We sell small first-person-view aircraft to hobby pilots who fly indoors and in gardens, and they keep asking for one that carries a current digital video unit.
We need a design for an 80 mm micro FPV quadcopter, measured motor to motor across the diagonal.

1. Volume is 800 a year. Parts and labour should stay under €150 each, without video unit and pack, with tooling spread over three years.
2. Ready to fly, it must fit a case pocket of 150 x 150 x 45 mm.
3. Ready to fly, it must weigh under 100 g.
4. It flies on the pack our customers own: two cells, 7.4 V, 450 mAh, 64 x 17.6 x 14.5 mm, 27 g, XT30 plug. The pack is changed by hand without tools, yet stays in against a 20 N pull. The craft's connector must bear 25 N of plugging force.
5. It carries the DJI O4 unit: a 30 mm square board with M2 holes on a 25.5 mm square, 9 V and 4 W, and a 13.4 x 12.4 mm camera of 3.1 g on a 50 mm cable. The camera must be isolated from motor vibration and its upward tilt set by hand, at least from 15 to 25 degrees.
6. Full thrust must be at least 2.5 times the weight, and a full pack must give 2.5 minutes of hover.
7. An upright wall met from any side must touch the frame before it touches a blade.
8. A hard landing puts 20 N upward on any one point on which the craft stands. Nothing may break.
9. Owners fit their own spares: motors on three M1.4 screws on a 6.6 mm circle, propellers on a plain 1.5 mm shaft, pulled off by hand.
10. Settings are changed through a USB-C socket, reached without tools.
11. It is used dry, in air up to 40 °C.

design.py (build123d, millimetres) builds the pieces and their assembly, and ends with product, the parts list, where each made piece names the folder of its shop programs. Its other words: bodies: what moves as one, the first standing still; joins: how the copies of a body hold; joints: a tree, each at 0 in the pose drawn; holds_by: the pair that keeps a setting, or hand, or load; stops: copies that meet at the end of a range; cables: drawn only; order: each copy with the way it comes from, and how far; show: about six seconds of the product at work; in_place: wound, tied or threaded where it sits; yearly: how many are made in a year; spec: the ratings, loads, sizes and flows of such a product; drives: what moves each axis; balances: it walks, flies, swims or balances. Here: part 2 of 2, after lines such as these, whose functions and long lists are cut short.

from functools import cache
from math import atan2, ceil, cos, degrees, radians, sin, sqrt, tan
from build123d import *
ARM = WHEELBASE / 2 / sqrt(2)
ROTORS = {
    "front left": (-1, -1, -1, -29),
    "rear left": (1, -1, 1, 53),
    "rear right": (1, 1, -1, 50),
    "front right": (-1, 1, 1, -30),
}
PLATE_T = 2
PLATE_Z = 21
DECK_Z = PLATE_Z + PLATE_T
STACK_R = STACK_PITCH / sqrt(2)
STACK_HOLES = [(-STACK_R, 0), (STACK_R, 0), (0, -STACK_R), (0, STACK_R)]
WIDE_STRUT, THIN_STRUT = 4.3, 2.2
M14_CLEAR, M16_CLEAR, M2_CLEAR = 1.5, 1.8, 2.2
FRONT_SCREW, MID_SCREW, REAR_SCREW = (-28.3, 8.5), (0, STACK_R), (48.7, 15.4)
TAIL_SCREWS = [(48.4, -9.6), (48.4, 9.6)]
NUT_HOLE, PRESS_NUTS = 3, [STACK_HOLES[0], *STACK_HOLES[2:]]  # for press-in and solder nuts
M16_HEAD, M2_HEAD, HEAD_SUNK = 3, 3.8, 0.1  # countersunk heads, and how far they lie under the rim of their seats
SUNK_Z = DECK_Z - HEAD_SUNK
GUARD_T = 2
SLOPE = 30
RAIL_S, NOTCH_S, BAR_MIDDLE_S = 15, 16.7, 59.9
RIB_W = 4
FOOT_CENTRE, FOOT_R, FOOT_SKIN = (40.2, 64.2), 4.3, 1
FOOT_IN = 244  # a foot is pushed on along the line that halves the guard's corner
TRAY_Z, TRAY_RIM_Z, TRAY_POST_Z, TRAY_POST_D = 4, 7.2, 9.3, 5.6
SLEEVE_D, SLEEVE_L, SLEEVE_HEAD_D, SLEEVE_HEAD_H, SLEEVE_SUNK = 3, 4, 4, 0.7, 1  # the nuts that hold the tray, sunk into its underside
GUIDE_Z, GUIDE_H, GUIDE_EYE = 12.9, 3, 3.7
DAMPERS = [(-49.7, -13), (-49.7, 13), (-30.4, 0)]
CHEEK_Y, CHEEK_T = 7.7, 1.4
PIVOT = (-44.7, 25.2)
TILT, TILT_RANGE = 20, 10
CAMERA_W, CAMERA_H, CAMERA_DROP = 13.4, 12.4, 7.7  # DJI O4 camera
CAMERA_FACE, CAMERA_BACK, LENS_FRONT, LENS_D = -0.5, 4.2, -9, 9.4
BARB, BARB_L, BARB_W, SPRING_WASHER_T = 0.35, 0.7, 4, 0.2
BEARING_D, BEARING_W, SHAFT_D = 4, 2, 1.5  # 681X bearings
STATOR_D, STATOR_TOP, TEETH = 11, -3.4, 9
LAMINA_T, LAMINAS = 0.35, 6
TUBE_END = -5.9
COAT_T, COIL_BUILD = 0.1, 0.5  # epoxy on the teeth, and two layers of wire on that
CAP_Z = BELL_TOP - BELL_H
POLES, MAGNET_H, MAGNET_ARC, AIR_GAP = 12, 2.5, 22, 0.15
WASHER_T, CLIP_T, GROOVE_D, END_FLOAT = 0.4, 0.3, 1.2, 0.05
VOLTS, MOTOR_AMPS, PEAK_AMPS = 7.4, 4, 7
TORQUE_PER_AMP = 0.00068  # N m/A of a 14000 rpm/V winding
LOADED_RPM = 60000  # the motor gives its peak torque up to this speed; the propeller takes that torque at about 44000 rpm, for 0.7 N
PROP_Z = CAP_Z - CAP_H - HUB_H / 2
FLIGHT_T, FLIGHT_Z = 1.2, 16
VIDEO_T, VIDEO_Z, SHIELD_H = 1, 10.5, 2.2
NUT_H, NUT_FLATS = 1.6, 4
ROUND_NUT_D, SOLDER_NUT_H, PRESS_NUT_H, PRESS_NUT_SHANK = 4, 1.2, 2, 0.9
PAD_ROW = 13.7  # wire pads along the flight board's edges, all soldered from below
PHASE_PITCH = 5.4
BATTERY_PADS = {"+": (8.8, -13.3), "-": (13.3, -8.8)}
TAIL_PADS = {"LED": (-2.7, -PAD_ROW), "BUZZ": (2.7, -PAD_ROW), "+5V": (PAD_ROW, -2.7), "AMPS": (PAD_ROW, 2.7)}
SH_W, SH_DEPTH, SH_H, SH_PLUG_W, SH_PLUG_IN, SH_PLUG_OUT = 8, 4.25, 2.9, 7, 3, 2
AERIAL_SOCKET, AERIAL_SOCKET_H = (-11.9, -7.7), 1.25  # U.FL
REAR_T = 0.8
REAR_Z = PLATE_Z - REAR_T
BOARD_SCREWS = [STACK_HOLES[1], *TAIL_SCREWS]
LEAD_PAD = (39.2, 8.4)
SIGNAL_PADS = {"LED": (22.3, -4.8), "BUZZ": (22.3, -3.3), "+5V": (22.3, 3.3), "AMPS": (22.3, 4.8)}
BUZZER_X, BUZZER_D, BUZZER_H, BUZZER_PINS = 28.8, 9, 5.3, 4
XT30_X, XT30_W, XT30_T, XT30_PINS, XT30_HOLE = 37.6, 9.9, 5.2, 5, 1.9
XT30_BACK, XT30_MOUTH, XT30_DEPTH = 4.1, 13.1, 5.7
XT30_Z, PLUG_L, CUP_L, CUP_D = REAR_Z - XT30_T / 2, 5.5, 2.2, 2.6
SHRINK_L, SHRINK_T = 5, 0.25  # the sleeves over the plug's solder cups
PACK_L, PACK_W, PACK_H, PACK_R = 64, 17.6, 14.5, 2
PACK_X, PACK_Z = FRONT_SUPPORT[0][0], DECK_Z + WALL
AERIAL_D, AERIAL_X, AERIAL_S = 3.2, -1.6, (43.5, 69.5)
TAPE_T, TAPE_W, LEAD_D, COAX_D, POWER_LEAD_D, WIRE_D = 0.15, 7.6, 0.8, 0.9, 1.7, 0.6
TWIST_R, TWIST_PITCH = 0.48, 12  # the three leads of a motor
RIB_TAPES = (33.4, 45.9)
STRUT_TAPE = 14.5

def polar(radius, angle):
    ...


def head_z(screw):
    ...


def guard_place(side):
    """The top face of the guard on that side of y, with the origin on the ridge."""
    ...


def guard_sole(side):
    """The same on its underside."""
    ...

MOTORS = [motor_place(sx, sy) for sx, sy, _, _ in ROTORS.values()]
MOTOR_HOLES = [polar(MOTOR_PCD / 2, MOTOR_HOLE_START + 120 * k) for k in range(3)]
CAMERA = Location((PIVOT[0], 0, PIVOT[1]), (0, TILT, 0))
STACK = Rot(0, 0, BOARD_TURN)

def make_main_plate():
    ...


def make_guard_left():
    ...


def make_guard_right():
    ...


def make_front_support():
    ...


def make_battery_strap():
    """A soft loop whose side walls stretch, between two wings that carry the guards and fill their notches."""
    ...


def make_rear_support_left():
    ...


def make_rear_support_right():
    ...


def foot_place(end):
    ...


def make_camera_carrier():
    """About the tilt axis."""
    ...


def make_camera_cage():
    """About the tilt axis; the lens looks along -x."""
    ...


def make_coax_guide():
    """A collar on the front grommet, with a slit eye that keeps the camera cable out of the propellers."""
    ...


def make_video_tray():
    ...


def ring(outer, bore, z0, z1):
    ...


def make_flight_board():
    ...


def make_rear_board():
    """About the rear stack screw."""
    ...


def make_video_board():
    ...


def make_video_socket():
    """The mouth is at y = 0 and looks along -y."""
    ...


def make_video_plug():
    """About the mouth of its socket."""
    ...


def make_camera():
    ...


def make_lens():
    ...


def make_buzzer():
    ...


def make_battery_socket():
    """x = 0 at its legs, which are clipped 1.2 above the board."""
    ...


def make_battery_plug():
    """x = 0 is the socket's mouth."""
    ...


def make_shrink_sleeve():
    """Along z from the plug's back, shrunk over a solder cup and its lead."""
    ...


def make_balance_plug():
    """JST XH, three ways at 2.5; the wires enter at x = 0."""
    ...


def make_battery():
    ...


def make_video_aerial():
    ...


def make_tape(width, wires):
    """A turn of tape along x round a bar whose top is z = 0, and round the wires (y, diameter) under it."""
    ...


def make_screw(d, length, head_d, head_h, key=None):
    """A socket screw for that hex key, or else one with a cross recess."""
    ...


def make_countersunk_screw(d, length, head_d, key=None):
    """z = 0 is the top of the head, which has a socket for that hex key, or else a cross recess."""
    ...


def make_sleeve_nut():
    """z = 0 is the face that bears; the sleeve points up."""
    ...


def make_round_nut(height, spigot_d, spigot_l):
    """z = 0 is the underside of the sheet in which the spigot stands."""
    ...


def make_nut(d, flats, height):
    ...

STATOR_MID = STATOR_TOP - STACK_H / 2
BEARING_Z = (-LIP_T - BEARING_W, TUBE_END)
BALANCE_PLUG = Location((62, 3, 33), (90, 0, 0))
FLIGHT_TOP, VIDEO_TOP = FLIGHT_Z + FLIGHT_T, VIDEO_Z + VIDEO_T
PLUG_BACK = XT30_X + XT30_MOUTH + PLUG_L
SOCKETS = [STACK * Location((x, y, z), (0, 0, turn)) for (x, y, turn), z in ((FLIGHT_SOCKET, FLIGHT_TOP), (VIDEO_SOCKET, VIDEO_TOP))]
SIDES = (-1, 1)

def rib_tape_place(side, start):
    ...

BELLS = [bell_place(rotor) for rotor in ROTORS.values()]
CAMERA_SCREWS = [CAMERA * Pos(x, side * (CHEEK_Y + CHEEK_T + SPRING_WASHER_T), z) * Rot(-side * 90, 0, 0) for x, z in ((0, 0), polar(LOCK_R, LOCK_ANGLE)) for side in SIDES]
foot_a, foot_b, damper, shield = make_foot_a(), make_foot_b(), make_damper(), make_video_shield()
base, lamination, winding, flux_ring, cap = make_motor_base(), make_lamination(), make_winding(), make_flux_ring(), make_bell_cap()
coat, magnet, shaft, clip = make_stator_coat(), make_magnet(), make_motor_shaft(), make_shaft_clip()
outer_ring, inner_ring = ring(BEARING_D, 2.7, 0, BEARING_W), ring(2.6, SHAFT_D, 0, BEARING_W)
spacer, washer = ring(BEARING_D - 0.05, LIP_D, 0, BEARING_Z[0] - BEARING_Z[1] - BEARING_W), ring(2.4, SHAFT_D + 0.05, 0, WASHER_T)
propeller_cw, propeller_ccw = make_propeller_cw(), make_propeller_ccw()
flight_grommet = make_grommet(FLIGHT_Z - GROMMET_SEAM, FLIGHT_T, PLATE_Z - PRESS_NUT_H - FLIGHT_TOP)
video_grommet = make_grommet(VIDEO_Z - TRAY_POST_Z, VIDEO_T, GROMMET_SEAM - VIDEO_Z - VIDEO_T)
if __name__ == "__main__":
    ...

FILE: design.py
    motor_screw, camera_screw = make_screw(1.4, 3.5, 2.5, 0.6), make_screw(1.4, 5, 2.6, 1.4, key=1.3)
    front_screw, middle_screw, rear_screw = make_countersunk_screw(1.6, 8, M16_HEAD, key=1.3), make_countersunk_screw(2, 25, M2_HEAD, key=1.5), make_countersunk_screw(2, 16, M2_HEAD)
    stack_screw, tail_screw, support_screw = make_countersunk_screw(2, 18, M2_HEAD), make_countersunk_screw(2, 4, M2_HEAD), make_screw(1.6, 6, 3, 1)
    nut, sleeve_nut = make_nut(2, NUT_FLATS, NUT_H), make_sleeve_nut()
    solder_nut, press_nut = make_round_nut(SOLDER_NUT_H, NUT_HOLE - 0.1, REAR_T - 0.1), make_round_nut(PRESS_NUT_H, NUT_HOLE + 0.08, PRESS_NUT_SHANK)
    spring_washer, video_socket, video_plug, shrink_sleeve = ring(3, M14_CLEAR, -SPRING_WASHER_T, 0), make_video_socket(), make_video_plug(), make_shrink_sleeve()
    strut_tape, rib_tape = make_tape(WIDE_STRUT, [(0, LEAD_D + 2 * TWIST_R + 0.1)]), make_tape(RIB_W, [(0, COAX_D + 0.1)])

    assembly = Compound(children=[
        Pos(0, 0, PLATE_Z) * make_main_plate(),  # Main plate-1
        guard_sole(-1) * make_guard_left(),  # Guard left-1
        guard_sole(1) * make_guard_right(),  # Guard right-1
        Pos(FRONT_SCREW[0], 0, DECK_Z) * make_front_support(),  # Front support-1
        Pos(0, 0, DECK_Z) * make_battery_strap(),  # Battery strap-1
        Pos(REAR_SCREW[0], 0, DECK_Z) * make_rear_support_left(),  # Rear support left-1
        Pos(REAR_SCREW[0], 0, DECK_Z) * make_rear_support_right(),  # Rear support right-1
        *[Rot(0, 0, turn) * foot_place(1) * foot_a for turn in (180, 0)],  # Foot A
        *[Rot(0, 0, turn) * foot_place(-1) * foot_b for turn in (180, 0)],  # Foot B
        *[Pos(FRONT_SCREW[0], side * FRONT_SCREW[1], head_z(FRONT_SCREW)) * front_screw for side in SIDES],  # Front guard screw
        *[Pos(0, side * STACK_R, head_z(MID_SCREW)) * middle_screw for side in SIDES],  # Middle guard screw
        *[Pos(REAR_SCREW[0], side * REAR_SCREW[1], head_z(REAR_SCREW)) * rear_screw for side in SIDES],  # Rear guard screw
        *[Pos(FRONT_SCREW[0], side * FRONT_SCREW[1], PLATE_Z) * Rot(180, 0, 0) * support_screw for side in SIDES],  # Support screw
        *[Pos(REAR_SCREW[0], side * REAR_SCREW[1], PLATE_Z - NUT_H) * nut for side in SIDES],  # Rear nut
        *[motor * base for motor in MOTORS],  # Motor base
        *[motor * Pos(0, 0, STATOR_TOP - (k + 1) * LAMINA_T) * lamination for motor in MOTORS for k in range(LAMINAS)],  # Lamination
        *[motor * Pos(0, 0, STATOR_MID) * coat for motor in MOTORS],  # Stator coat
        *[motor * Pos(0, 0, STATOR_MID) * winding for motor in MOTORS],  # Winding
        *[motor * Pos(0, 0, z) * outer_ring for motor in MOTORS for z in BEARING_Z],  # Bearing outer ring
        *[motor * Pos(0, 0, z) * inner_ring for motor in MOTORS for z in BEARING_Z],  # Bearing inner ring
        *[motor * Pos(0, 0, TUBE_END + BEARING_W) * spacer for motor in MOTORS],  # Bearing spacer
        *[bell * Pos(0, 0, CAP_Z) * flux_ring for bell in BELLS],  # Flux ring
        *[bell * Pos(0, 0, CAP_Z) * cap for bell in BELLS],  # Bell cap
        *[bell * Location((0, 0, STATOR_MID), (0, 0, 360 / POLES * k - MAGNET_ARC / 2)) * magnet for bell in BELLS for k in range(POLES)],  # Magnet
        *[motor * shaft for motor in MOTORS],  # Motor shaft
        *[motor * Pos(0, 0, -WASHER_T) * washer for motor in MOTORS],  # Thrust washer
        *[motor * clip for motor in MOTORS],  # Shaft clip
        *[motor * Pos(x, y, PLATE_T) * motor_screw for motor in MOTORS for x, y in MOTOR_HOLES],  # Motor screw
        *[bell * Pos(0, 0, PROP_Z) * propeller_cw for bell in BELLS[0::2]],  # Propeller CW
        *[bell * Pos(0, 0, PROP_Z) * propeller_ccw for bell in BELLS[1::2]],  # Propeller CCW
        Pos(0, 0, FLIGHT_Z) * STACK * make_flight_board(),  # Flight board-1
        *[Pos(x, y, FLIGHT_Z) * flight_grommet for x, y in STACK_HOLES],  # Flight grommet
        Pos(-STACK_R, 0, GUIDE_Z) * make_coax_guide(),  # Coax guide-1
        Pos(0, 0, VIDEO_Z) * STACK * make_video_board(),  # Video board-1
        *[Pos(0, 0, z) * STACK * Rot(flip, 0, 0) * shield for z, flip in ((VIDEO_TOP, 0), (VIDEO_Z, 180))],  # Video shield
        *[place * video_socket for place in SOCKETS],  # Video socket
        *[place * video_plug for place in SOCKETS],  # Video plug
        *[Pos(x, y, VIDEO_Z) * video_grommet for x, y in STACK_HOLES],  # Video grommet
        Pos(0, 0, TRAY_Z) * STACK * make_video_tray(),  # Video tray-1
        *[Pos(x, y, TRAY_Z + SLEEVE_SUNK) * sleeve_nut for x, y in STACK_HOLES],  # Tray nut
        *[Pos(x, y, SUNK_Z) * stack_screw for x, y in STACK_HOLES[:2]],  # Stack screw
        *[Pos(x, y, PLATE_Z) * press_nut for x, y in PRESS_NUTS],  # Stack nut
        Pos(STACK_R, 0, REAR_Z) * make_rear_board(),  # Rear board-1
        *[Pos(x, y, SUNK_Z) * tail_screw for x, y in TAIL_SCREWS],  # Tail screw
        *[Pos(x, y, REAR_Z) * solder_nut for x, y in BOARD_SCREWS],  # Board nut
        Pos(BUZZER_X, 0, REAR_Z) * make_buzzer(),  # Buzzer-1
        Pos(XT30_X, 0, XT30_Z) * make_battery_socket(),  # Battery socket-1
        Pos(XT30_X + XT30_MOUTH, 0, XT30_Z) * make_battery_plug(),  # Battery plug-1
        *[Location((PLUG_BACK, side * XT30_PINS / 2, XT30_Z), (0, 90, 0)) * shrink_sleeve for side in SIDES],  # Shrink sleeve
        Pos(PACK_X, 0, PACK_Z + PACK_H / 2) * make_battery(),  # Battery-1
        BALANCE_PLUG * make_balance_plug(),  # Balance plug-1
        *[Pos(x, y, DECK_Z) * damper for x, y in DAMPERS],  # Damper
        Pos(PIVOT[0], 0, PIVOT[1]) * make_camera_carrier(),  # Camera carrier-1
        CAMERA * make_camera_cage(),  # Camera cage-1
        CAMERA * Pos(0, 0, -CAMERA_DROP) * make_camera(),  # Camera-1
        CAMERA * Pos(0, 0, -CAMERA_DROP) * make_lens(),  # Lens-1
        *[place * camera_screw for place in CAMERA_SCREWS],  # Camera screw
        *[place * spring_washer for place in CAMERA_SCREWS],  # Spring washer
        guard_place(1) * Pos(AERIAL_X, AERIAL_S[0], -GUARD_T - AERIAL_D / 2) * Rot(-90, 0, 0) * make_video_aerial(),  # Video aerial-1
        *[motor * Pos(STRUT_TAPE, 0, PLATE_T) * strut_tape for motor in MOTORS],  # Strut tape
        *[rib_tape_place(side, start) * rib_tape for side, start in ((-1, RIB_TAPES[0]), (-1, RIB_TAPES[1]), (1, RIB_TAPES[0]))],  # Rib tape
        rib_tape_place(1, RIB_TAPES[1]) * make_tape(RIB_W, [(-AERIAL_X, AERIAL_D)]),  # Aerial tape-1
    ])


def copies(name, count, first=1):
    return [f"{name}-{first + k}" for k in range(count)]


def of_motor(name, motor, count=1):
    return copies(name, count, motor * count + 1)


def on_stack(pad, z):
    return tuple((STACK * Pos(*pad, z)).position)


def on_guard(side, x, s, depth):
    return [*(guard_place(side) * Pos(x, side * s, -GUARD_T - depth)).position]


def down_slope(side):
    return [0, side * cos(radians(SLOPE)), -sin(radians(SLOPE))]


INSULATION = {"black": "#151515", "red": "#b5202a", "yellow": "#b09a3c", "white": "#e8e8e8", "grey": "#8a8a8a"}


def cable(d, colour, *points):
    """points: place and direction, and the body if it is not the frame."""
    return {"d": d, "finish": f"{INSULATION[colour]} plastic", "through": [[p[2] if len(p) > 2 else "frame", list(p[0]), list(p[1])] for p in points]}


def strand(middle, k, count, radius, hand=1):
    """Points along one of count wires that are twisted round the curve middle."""
    def at(t):
        across = (middle % t).cross(Vector(UP)).normalized()
        u, v = polar(radius, 360 * (t * middle.length / TWIST_PITCH + k / count))
        return middle @ t + across * u * hand + (middle % t).cross(across) * v

    steps = ceil(4 * middle.length / TWIST_PITCH)
    return [(at(n / steps), (at(min(n + 0.02, steps) / steps) - at(max(n - 0.02, 0) / steps)).normalized()) for n in range(steps + 1)]


def motor_lead(motor, phase):
    """From a coil, twisted under the wide strut and its tape, round the flight board's edge to the land of that phase on its underside."""
    sx, sy = list(ROTORS.values())[motor][:2]
    local = lambda x, y, z: (MOTORS[motor] * Pos(x, sx * sy * y, z)).position
    edge = lambda along, out, z: Vector(sx * (out - along) / sqrt(2), sy * (out + along) / sqrt(2), z)
    under, land, low = -TWIST_R - LEAD_D / 2 - 0.05, (1 - phase) * PHASE_PITCH, FLIGHT_Z - LEAD_D / 2
    middle = Spline(*[local(x, 0, under) for x in (8, 12, 16, 19.5, STRUT_TAPE + TAPE_W)], edge(10.9, 18, 18.4), edge(9.3, 16.9, 16.1))
    beside = [(edge(land + 3, 15 + 0.6 * phase, low - 0.2), edge(-1, -0.2, 0))] if phase else []
    return cable(LEAD_D, "black", (local(4.1, (phase - 1) * 1.1, STATOR_TOP + COAT_T + COIL_BUILD), local(1, 0, 0.8) - local(0, 0, 0)), *strand(middle, phase, 3, TWIST_R, sx * sy),
                 *beside, (edge(land, PAD_ROW, low), edge(-0.7, -0.7, 0)))


def video_lead(pin, colour):
    """From plug to plug, slack round the stack's left corner, so that the video board can be lowered off its screws."""
    ends = [((socket * Pos(pin - 2.5, -SH_PLUG_OUT, SH_H / 2)).position, (socket * Pos(0, way)).position - socket.position) for socket, way in zip(SOCKETS, (-1, 1))]
    middle = Spline(*[on_stack(place, z) for place, z in (((-19.6, -3), 18.2), ((-19.8, -10), 15.6), ((-17.2, -17.2), 15), ((-10, -19.2), 15.2), ((-4.5, -18.6), 14.8))])
    return cable(WIRE_D, colour, ends[0], *strand(middle, pin, 4, 0.75 * WIRE_D), ends[1])


UP, DOWN = [0, 0, 1], [0, 0, -1]
PACK_END = PACK_X + PACK_L
CAMERA_TAIL = (CAMERA * Pos(CAMERA_BACK + 1.6, -GUIDE_EYE, -4.5)).position
# The slack of the camera's 50 long cable, for tilt and dampers: an arc of 135 degrees behind the cage
LOOP_X, LOOP_Z = -37.4, 22.3
CAMERA_LOOP = [((LOOP_X, y, LOOP_Z + z), (0, z, -y)) for y, z in (polar(GUIDE_EYE, a) for a in range(135, -1, -45))]
# The receiver's aerial is screened as far as the end of its last tape; from there a quarter wave of 31 stands free
AERIAL_ROOT = (on_guard(-1, 0, RIB_TAPES[1] + TAPE_W, 0.5), down_slope(-1))
PROPELLERS = ["Propeller CW-1", "Propeller CCW-1", "Propeller CW-2", "Propeller CCW-2"]
FEET = {"Foot A-1": ("Guard left-1", -1, -1), "Foot A-2": ("Guard right-1", 1, 1), "Foot B-1": ("Guard left-1", 1, -1), "Foot B-2": ("Guard right-1", -1, 1)}


def motor_joins(m):
    one = lambda name: f"{name}-{m + 1}"
    return [
        *[[sheet, one("Motor base"), "glue"] for sheet in of_motor("Lamination", m, LAMINAS)],
        [one("Stator coat"), of_motor("Lamination", m, LAMINAS)[0], "glue"],
        [one("Winding"), one("Stator coat"), "glue"],
        *[[bearing, one("Motor base"), "glue"] for bearing in of_motor("Bearing outer ring", m, 2)],
        *[[bearing, one("Motor shaft"), "press"] for bearing in of_motor("Bearing inner ring", m, 2)],  # a push fit by hand, between collar and clip
        [one("Flux ring"), one("Bell cap"), "glue"],
        [one("Motor shaft"), one("Bell cap"), "press"],
        *[[magnet, one("Flux ring"), "glue"] for magnet in of_motor("Magnet", m, POLES)],
        [one("Shaft clip"), one("Motor shaft"), "snap"],
        [PROPELLERS[m], one("Motor shaft"), "press"],
        [one("Strut tape"), "Main plate-1", "glue"],
    ]


def put(names, way=None, travel=20):
    names = [names] if isinstance(names, str) else names
    return {"put": names, "from": list(way), "travel": travel} if way else {"put": names}


def motor_steps(m):
    one = lambda name: f"{name}-{m + 1}"
    outer, inner = (of_motor(name, m, 2) for name in ("Bearing outer ring", "Bearing inner ring"))
    first, *sheets = of_motor("Lamination", m, LAMINAS)
    clip_way = (MOTORS[m] * Pos(-1, 0)).position - MOTORS[m].position
    return [
        {"group": f"stack {m + 1}", "steps": [
            put(first), *[put(sheet, DOWN, 10) for sheet in sheets], {"put": [one("Stator coat")], "in_place": "poured"}, {"put": [one("Winding")], "in_place": "wound"}]},
        {"group": f"stator {m + 1}", "steps": [
            put(one("Motor base")), put([outer[0], inner[0]], DOWN, 10), put(one("Bearing spacer"), DOWN, 10), put([outer[1], inner[1]], DOWN, 10), put(f"@stack {m + 1}", DOWN, 10)]},
        {"group": f"bell {m + 1}", "steps": [put(one("Bell cap")), put(one("Motor shaft"), UP), put(one("Flux ring"), UP, 12), put(of_motor("Magnet", m, POLES), UP, 12)]},
        {"group": f"motor {m + 1}", "steps": [
            put(f"@stator {m + 1}"), put(f"@bell {m + 1}", DOWN, 12), put(one("Thrust washer"), UP, 5), put(one("Shaft clip"), clip_way, 8)]},
        put(f"@motor {m + 1}", DOWN),
        put(of_motor("Motor screw", m, 3), UP, 10),
    ]


def foot_way(foot):
    _, end, side = FEET[foot]
    along, down = polar(-1, FOOT_IN)
    return [end * along, *(down * v for v in down_slope(side)[1:])]


def guard_steps(side):
    """The rear support with its nut, then the guard, which is held up against the strap's wing while its three screws go in."""
    name, k = ("left", 1) if side < 0 else ("right", 2)
    guard = f"Guard {name}-1"
    return [
        {"group": f"{name} support", "steps": [put(f"Rear support {name}-1"), {"put": [f"Rear nut-{k}"], "path": [[0, 0, NUT_H], [-10, 0, 0]]}]},
        put(f"@{name} support", [1, 0, 0], 10),
        {"group": guard, "steps": [put(guard), *[put(foot, foot_way(foot), 10) for foot in FEET if FEET[foot][0] == guard]]},
        put(f"@{guard}", [0, side * sin(radians(SLOPE)), cos(radians(SLOPE))], 40),
        put([f"{place} guard screw-{k}" for place in ("Middle", "Front", "Rear")], UP, 30),
    ]


def made(folder, material, finish, **more):
    return {"folder": folder, "material": material, "finish": finish, **more}


def bought(name, material, finish, grams=None, **more):
    return {"bought": name, "material": material, "finish": finish, **({"grams": grams} if grams else {}), **more}


def screw(name, d, pitch, length, plain=0):
    return bought(name, "steel", "blackened steel", threads=[{"male": True, "d": d, "pitch": pitch, "from": [0, 0, -plain], "to": [0, 0, -length]}])


def round_nut(name, material, finish, height, spigot):
    return bought(name, material, finish, threads=[{"male": False, "d": 2, "pitch": 0.4, "from": [0, 0, -height], "to": [0, 0, spigot]}])


LAMINATE = "FR4"  # woven glass and epoxy
PRINTED = "PA12"
SOFT = "TPU"  # 95 Shore A, moulded
GUARD_LOOK, PRINT_LOOK, TURQUOISE = "#2b2a2d plastic", "#19191a plastic", "#3f9cb5"
BEARING = "ball bearing 681XZZ 1.5 x 4 x 2"
VIDEO_UNIT, VIDEO_CAMERA = "DJI O4 air unit video board 9 V 4 W", "DJI O4 air unit camera"
SPIN, THRUST, PLUG_FORCE, KNOCK = 1440, 1, 25, 20

product = {
    "name": "FPV quadcopter",
    "yearly": 800,
    "pieces": {
        "Main plate": made("main_plate", LAMINATE, "#1d1d1f plastic"),
        "Guard left": made("guard_left", LAMINATE, GUARD_LOOK),
        "Guard right": made("guard_right", LAMINATE, GUARD_LOOK),
        "Front support": made("front_support", PRINTED, PRINT_LOOK),
        "Battery strap": made("battery_strap", SOFT, PRINT_LOOK),
        "Rear support left": made("rear_support_left", PRINTED, PRINT_LOOK),
        "Rear support right": made("rear_support_right", PRINTED, PRINT_LOOK),
        "Foot A": made("foot_a", SOFT, PRINT_LOOK),
        "Foot B": made("foot_b", SOFT, PRINT_LOOK),
        "Camera carrier": made("camera_carrier", PRINTED, PRINT_LOOK),
        "Camera cage": made("camera_cage", PRINTED, PRINT_LOOK),
        "Coax guide": made("coax_guide", PRINTED, PRINT_LOOK),
        "Video tray": made("video_tray", PRINTED, PRINT_LOOK),
        "Motor base": made("motor_base", "aluminium 6061-T6", "#c2266f anodised"),
        "Lamination": made("lamination", "electrical steel M270-35A", "steel"),
        "Flux ring": made("flux_ring", "free-cutting steel 11SMnPb30", f"{TURQUOISE} paint", inside="steel"),
        "Bell cap": made("bell_cap", "aluminium 6061-T6", f"{TURQUOISE} anodised"),
        "Propeller CW": made("propeller_cw", "PC", "grey clear"),
        "Propeller CCW": made("propeller_ccw", "PC", "grey clear"),
        "Flight board": made("flight_board", "FR4", "black plastic"),
        "Rear board": made("rear_board", "FR4", "black plastic"),
        "Stator coat": bought("insulating epoxy resin, a coat of 0.1", "resin", "#55652c paint"),
        "Winding": bought("enamelled copper wire 0.2, 12 turns a tooth in delta for 14000 rpm/V, 7.4 V 7 A", "copper", "copper", 0.29),  # 1.03 m of wire
        "Magnet": bought("arc magnet N52H 2.4 x 2.5 x 0.58", "neodymium", "nickel", 0.025),
        "Bearing outer ring": bought(BEARING, "steel", "steel", 0.08),
        "Bearing inner ring": bought(BEARING, "steel", "steel", 0.04),
        "Bearing spacer": bought("spacer sleeve 3.3 x 3.95 x 1.5", "brass", "brass"),
        "Motor shaft": bought("ground motor shaft 1.5 x 14, with collar, knurl and clip groove", "stainless steel 420", "steel"),  # no stock size: a shaft grinder makes it to order
        "Thrust washer": bought("shim washer 1.55 x 2.4 x 0.4", "brass", "brass"),
        "Shaft clip": bought("E-clip for a 1.2 groove", "spring steel", "steel", flexible=True),
        "Motor screw": screw("cross wafer head screw M1.4 x 3.5, with thread lock", 1.4, 0.3, 3.5),
        "Camera screw": screw("thread-forming socket screw 1.4 x 5", 1.4, -0.3, 5, CHEEK_T + SPRING_WASHER_T),
        "Spring washer": bought("curved spring washer 1.5 x 3 x 0.2", "spring steel", "blackened steel", flexible=True),  # drawn pressed flat
        "Front guard screw": screw("thread-forming countersunk socket screw 1.6 x 8", 1.6, -0.35, 8, 1),
        "Support screw": screw("thread-forming cross pan head screw 1.6 x 6", 1.6, -0.35, 6),
        "Middle guard screw": screw("countersunk socket screw M2 x 25, with thread lock", 2, 0.4, 25, 1.2),
        "Rear guard screw": screw("cross countersunk screw M2 x 16, with thread lock", 2, 0.4, 16, 1.2),
        "Stack screw": screw("cross countersunk screw M2 x 18, with thread lock", 2, 0.4, 18, 1.2),
        "Tail screw": screw("cross countersunk screw M2 x 4, with thread lock", 2, 0.4, 4, 1.2),
        "Rear nut": {"bought": "ISO4032 M2", "finish": "blackened steel"},
        "Stack nut": round_nut("knurled press-in nut M2 x 2, for a 3 hole", "steel", "blackened steel", PRESS_NUT_H, PRESS_NUT_SHANK),
        "Board nut": round_nut("solder nut M2 x 1.2", "brass", "steel", SOLDER_NUT_H, REAR_T - 0.1),
        "Tray nut": round_nut("slotted sleeve nut M2 x 4", "steel", "blackened steel", 0, SLEEVE_L),
        "Flight grommet": bought("M2 board grommet 4.2 x 6.3", "silicone", "#c8281e rubber"),
        "Video grommet": bought("M2 board grommet 4.2 x 3.4", "silicone", "#6f7884 rubber"),
        "Damper": bought("camera damper ball 4.8", "silicone", "black rubber"),
        "Video board": bought(VIDEO_UNIT, "FR4", "#7d6840 plastic", 2.5),
        "Video shield": bought(VIDEO_UNIT, "steel", "blackened steel", 1.3),
        "Video socket": bought("JST SH 6-pin side-entry socket, 1 A", "PA6", "#e6dfcc plastic"),
        "Video plug": bought("JST SH 6-pin plug of the 50 long video lead", "PBT-GF30", "white plastic"),
        "Camera": bought(VIDEO_CAMERA, "PC", "#2e2e31 plastic", 2.9),
        "Lens": bought(VIDEO_CAMERA, "glass", "#101828 plastic", 0.2),
        "Video aerial": bought("5.8 GHz sleeve antenna 3.2 x 26", "TPE", "black rubber", 0.7),
        "Buzzer": bought("magnetic buzzer 9 x 5.3, 5 V 30 mA", "PBT-GF30", "black plastic", 0.6),
        "Battery socket": bought("XT30PW-M connector, 15 A, 30 A at the peak", "PA6", "black plastic", 0.9),
        "Battery plug": bought("XT30U-F plug, 15 A, 30 A at the peak", "PA6", "#e2b519 plastic", 0.9),
        "Balance plug": bought("JST XH 3-pin balance plug", "PA6", "white plastic", 0.2),
        "Battery": bought("LiPo battery pack 2S 7.4 V 450 mAh 80C", "lithium polymer", "#b9bdc6 plastic", 27),
        "Shrink sleeve": bought("heat-shrink sleeve 3.2 x 5", "LDPE", "black plastic"),
        "Strut tape": bought("cloth tape 7.6 wide", "fabric", "#262627 rubber"),
        "Rib tape": bought("cloth tape 7.6 wide", "fabric", "#262627 rubber"),
        "Aerial tape": bought("cloth tape 7.6 wide", "fabric", "#262627 rubber"),
    },
    "bodies": {
        "frame": ["Main plate-1"],
        **{f"{name} rotor": [*(f"{piece}-{m + 1}" for piece in ("Flux ring", "Bell cap", "Motor shaft", "Thrust washer", "Shaft clip")), PROPELLERS[m], *of_motor("Magnet", m, POLES),
                             *of_motor("Bearing inner ring", m, 2)] for m, name in enumerate(ROTORS)},
        "camera": ["Camera cage-1", "Camera-1", "Lens-1", *copies("Camera screw", 4), *copies("Spring washer", 4)],
    },
    "joins": [
        *[join for m in range(4) for join in motor_joins(m)],
        *[[foot, guard, "snap"] for foot, (guard, _, _) in FEET.items()],
        *[[damper, other, "snap"] for damper in copies("Damper", 3) for other in ("Main plate-1", "Camera carrier-1")],
        ["Camera-1", "Camera cage-1", "snap"],
        *[[shield, "Video board-1", "solder"] for shield in copies("Video shield", 2)],
        ["Video socket-1", "Flight board-1", "solder"], ["Video socket-2", "Video board-1", "solder"],
        *[[plug, socket, "press"] for plug, socket in zip(copies("Video plug", 2), copies("Video socket", 2))],  # a friction lock
        *[[stack_nut, "Main plate-1", "press"] for stack_nut in copies("Stack nut", 3)],
        ["Coax guide-1", "Flight grommet-1", "press"],
        ["Buzzer-1", "Rear board-1", "solder"],
        ["Battery socket-1", "Rear board-1", "solder"],
        *[[board_nut, "Rear board-1", "solder"] for board_nut in copies("Board nut", 3)],
        ["Battery plug-1", "Battery socket-1", "press"],  # held by its split spring contacts, and pulled by hand
        *[[sleeve, "Battery plug-1", "press"] for sleeve in copies("Shrink sleeve", 2)],
        ["Rib tape-1", "Guard left-1", "glue"], ["Rib tape-2", "Guard left-1", "glue"], ["Rib tape-3", "Guard right-1", "glue"],
        ["Aerial tape-1", "Guard right-1", "glue"], ["Video aerial-1", "Aerial tape-1", "glue"],
    ],
    "joints": [
        *[{"name": name, "type": "hinge", "on": "frame", "moves": f"{name} rotor", "at": [sx * ARM, sy * ARM, PLATE_Z + STATOR_MID], "axis": UP} for name, (sx, sy, _, _) in ROTORS.items()],
        {"name": "camera tilt", "type": "hinge", "on": "frame", "moves": "camera", "at": [PIVOT[0], 0, PIVOT[1]], "axis": [0, 1, 0], "range": [-TILT_RANGE, TILT_RANGE],
         "holds_by": ["Camera screw-3", "Camera carrier-1"]},
    ],
    "stops": [{"joint": "camera tilt", "at": end, "between": ["Camera screw-3", "Camera carrier-1"]} for end in (-TILT_RANGE, TILT_RANGE)],
    "drives": [{"joint": name, "by": [f"Winding-{m + 1}", f"Flux ring-{m + 1}"], "rated": MOTOR_AMPS * TORQUE_PER_AMP, "peak": PEAK_AMPS * TORQUE_PER_AMP, "speed": 6 * LOADED_RPM}
               for m, name in enumerate(ROTORS)],
    "balances": True,

    # Rails
    #   VBAT 7.4 V, 16 A, 28 A at the peak: pack, XT30, rear board (current shunt, bulk capacitor), red and black leads, flight board
    #   9 V 0.6 A: boost converter on the flight board, by the plugged lead to the video board, which feeds the camera by its coaxial bundle
    #   5 V 1 A: buck converter on the flight board, or USB, each through a diode; 3.3 V 0.5 A from it for the chips. The rear board's buzzer and lamps have a 5 V regulator of their own
    # Each motor: three leads from its own 12 A bridge on the flight board, which is off while its controller is in reset; back-EMF gives the rotor's position, and the bridge brakes it
    # Gyro, battery divider and receiver are on the flight board; the shunt's amplifier sends it 50 mV an ampere by a tail wire. The XT30 is the only isolator
    # The pack has neither protection board nor fuse, as flight packs have none; the buzzer calls at 3.5 V a cell
    # Unchecked, full throttle would draw 9 A a motor. The firmware that holds the shunt's reading to 28 A, cuts a stalled motor, sounds that call and disarms when the radio is lost is no part of this design
    "cables": [
        *[motor_lead(m, phase) for m in range(4) for phase in range(3)],
        *[cable(POWER_LEAD_D, colour, ((PACK_END, side - 5.5, 33), (1, -0.2, 0)), ((58, side - 10, 33), (1, 0, -0.1)), ((69.5, 1.5 * side - 4.5, 25), (0, 0.7, -1)),
                ((PLUG_BACK + SHRINK_L, side * XT30_PINS / 2, XT30_Z), (-1, 0, 0)), ((PLUG_BACK + CUP_L, side * XT30_PINS / 2, XT30_Z), (-1, 0, 0))) for side, colour in ((-1, "red"), (1, "black"))],
        *[cable(0.9, colour, ((PACK_END, 6.2 + 0.9 * k, 33), (1, -0.2, 0)), ((52, 2.5 + 0.7 * k, 33 + 0.8 * k), (1, -0.1, 0)), ((BALANCE_PLUG * Pos(0, 2.5 * k)).position, (1, 0, 0)))
          for k, colour in ((-1, "red"), (0, "white"), (1, "black"))],
        *[cable(POWER_LEAD_D, colour, ((LEAD_PAD[0], side * LEAD_PAD[1], REAR_Z - 0.8), (-1, 0, -0.3)), ((32, side * 8, 18.3), (-1, 0, 0)), ((24, side * 7, 18.6), (-1, -side * 0.2, 0)),
                (on_stack(BATTERY_PADS[pole], FLIGHT_TOP + 0.5), (-1, -side * 0.5, -0.4))) for side, pole, colour in ((-1, "+", "red"), (1, "-", "black"))],
        *[cable(WIRE_D, colour, ((*SIGNAL_PADS[net], REAR_Z), (-1, 0, -0.3)), ((16, bow, 19.8), (-1, bow / 10, 0)), (on_stack(TAIL_PADS[net], FLIGHT_TOP), (-0.6, 0, -1)))
          for net, colour, bow in (("LED", "yellow", -8.5), ("BUZZ", "yellow", -6.5), ("+5V", "red", 6.5), ("AMPS", "yellow", 8.5))],
        *[video_lead(pin, colour) for pin, colour in enumerate(("red", "black", "white", "grey"))],
        cable(1.1, "black", (CAMERA_TAIL, (1, 0, 0.8), "camera"), *CAMERA_LOOP, ((-25, GUIDE_EYE, GUIDE_Z + GUIDE_H / 2), (1, 0, 0)), ((-19, GUIDE_EYE, GUIDE_Z + GUIDE_H / 2), (1, 0, 0)),
              ((-14.2, GUIDE_EYE, VIDEO_TOP + SHIELD_H), (1, 0, -0.3))),
        cable(COAX_D, "black", ((3.5, 13, VIDEO_TOP + SHIELD_H + COAX_D / 2), (0, 1, 0.1)), ((3.2, 21, 16), (-0.2, 1, 0.9)), ((1.2, 23.4, 21.5), (-0.3, 0.6, 0.9)), (on_guard(1, 0, RIB_TAPES[0], 0.5), down_slope(1)),
              (on_guard(1, 0, RIB_TAPES[0] + TAPE_W, 0.5), down_slope(1)), (on_guard(1, AERIAL_X / 2, AERIAL_S[0], 1), Vector(down_slope(1)) + (-0.55, -0.2, -0.3))),
        cable(COAX_D, "grey", (on_stack(AERIAL_SOCKET, FLIGHT_TOP + AERIAL_SOCKET_H + COAX_D / 2), (-0.2, -1, 0)), ((-2.6, -21, 19.6), (0.35, -1, 0.3)),
              (on_guard(-1, 0, RIB_TAPES[0], 0.5), down_slope(-1)), AERIAL_ROOT),
        cable(0.4, "white", AERIAL_ROOT, (on_guard(-1, 0, BAR_MIDDLE_S, 0.5), down_slope(-1)), ((0, -54.3, 9.1), (0, -0.85, 0.5)), ((-0.4, -72, 20), (0, -0.85, 0.5))),
    ],
    "order": [
        put("Main plate-1"), put(copies("Stack nut", 3), DOWN, 10),
        *[step for m in range(4) for step in motor_steps(m)],
        {"put": copies("Strut tape", 4), "in_place": "wound"},
        put(copies("Damper", 3), UP, 10),
        put("Front support-1", UP), put(copies("Support screw", 2), DOWN),
        {"group": "tail", "steps": [put("Rear board-1"), put(copies("Board nut", 3), DOWN, 10), put("Buzzer-1", DOWN, 10), put("Battery socket-1", DOWN, 10)]},
        put("@tail", DOWN), put([*copies("Tail screw", 2), *copies("Stack screw", 2)], UP, 30),
        {"group": "camera", "steps": [put("Camera cage-1"), put(["Camera-1", "Lens-1"], [cos(radians(TILT)), 0, -sin(radians(TILT))])]},
        {"group": "nose", "steps": [put("Camera carrier-1"), put("@camera", [-1, 0, 0], 25),
                                    *[put([f"{piece}-{k}", f"{piece}-{k + 2}"], [0, side, 0], 12) for k, side in enumerate(SIDES, 1) for piece in ("Spring washer", "Camera screw")]]},
        put("@nose", UP, 30),
        put("Battery strap-1", UP), *guard_steps(-1), *guard_steps(1),
        # The motor and tail leads are soldered from below once the flight board hangs, and the video lead is plugged in from the sides
        {"group": "flight board", "steps": [put("Flight board-1"), put("Video socket-1", UP, 10), put(copies("Flight grommet", 4), UP, 10), put("Coax guide-1", DOWN, 10)]},
        put("@flight board", DOWN),
        {"group": "video board", "steps": [put(["Video board-1", *copies("Video shield", 2)]), put("Video socket-2", UP, 10), put(copies("Video grommet", 4), UP, 10)]},
        put("@video board", DOWN),
        put("Video tray-1", DOWN), put(copies("Tray nut", 4), DOWN, 10),
        *[put(plug, (socket * Pos(0, -1)).position - socket.position, 5) for plug, socket in zip(copies("Video plug", 2), SOCKETS)],
        put("Video aerial-1", DOWN),
        {"put": [*copies("Rib tape", 3), "Aerial tape-1"], "in_place": "wound"},
        put(PROPELLERS, DOWN, 12),
        {"group": "plug", "steps": [put("Battery plug-1"), put(copies("Shrink sleeve", 2), [1, 0, 0], 10)]},
        put("Battery-1", [1, 0, 0], 80), put("@plug", [1, 0, 0], 10), put("Balance plug-1", [1, 0, 0], 10),
    ],
    "show": [
        {"move": {"camera tilt": -TILT_RANGE}, "seconds": 0.6},
        {"move": {"camera tilt": TILT_RANGE / 2}, "seconds": 0.6},
        {"move": {name: hand * SPIN // 4 for name, (_, _, hand, _) in ROTORS.items()}, "seconds": 1.3},
        {"move": {name: hand * 2 * SPIN for name, (_, _, hand, _) in ROTORS.items()}, "seconds": 3.5, "steady": True},
    ],
    "spec": {"grams": 77, "size": [126, 119, 40], "volts": VOLTS,
             "loads": [*[{"on": base, "newtons": THRUST, "way": UP} for base in copies("Motor base", 4)], {"on": "Battery socket-1", "newtons": PLUG_FORCE, "way": [-1, 0, 0]},
                       {"on": "Guard right-1", "newtons": KNOCK, "way": UP, "at": on_guard(1, FOOT_CENTRE[0], FOOT_CENTRE[1] + 1, 0)}]},
}
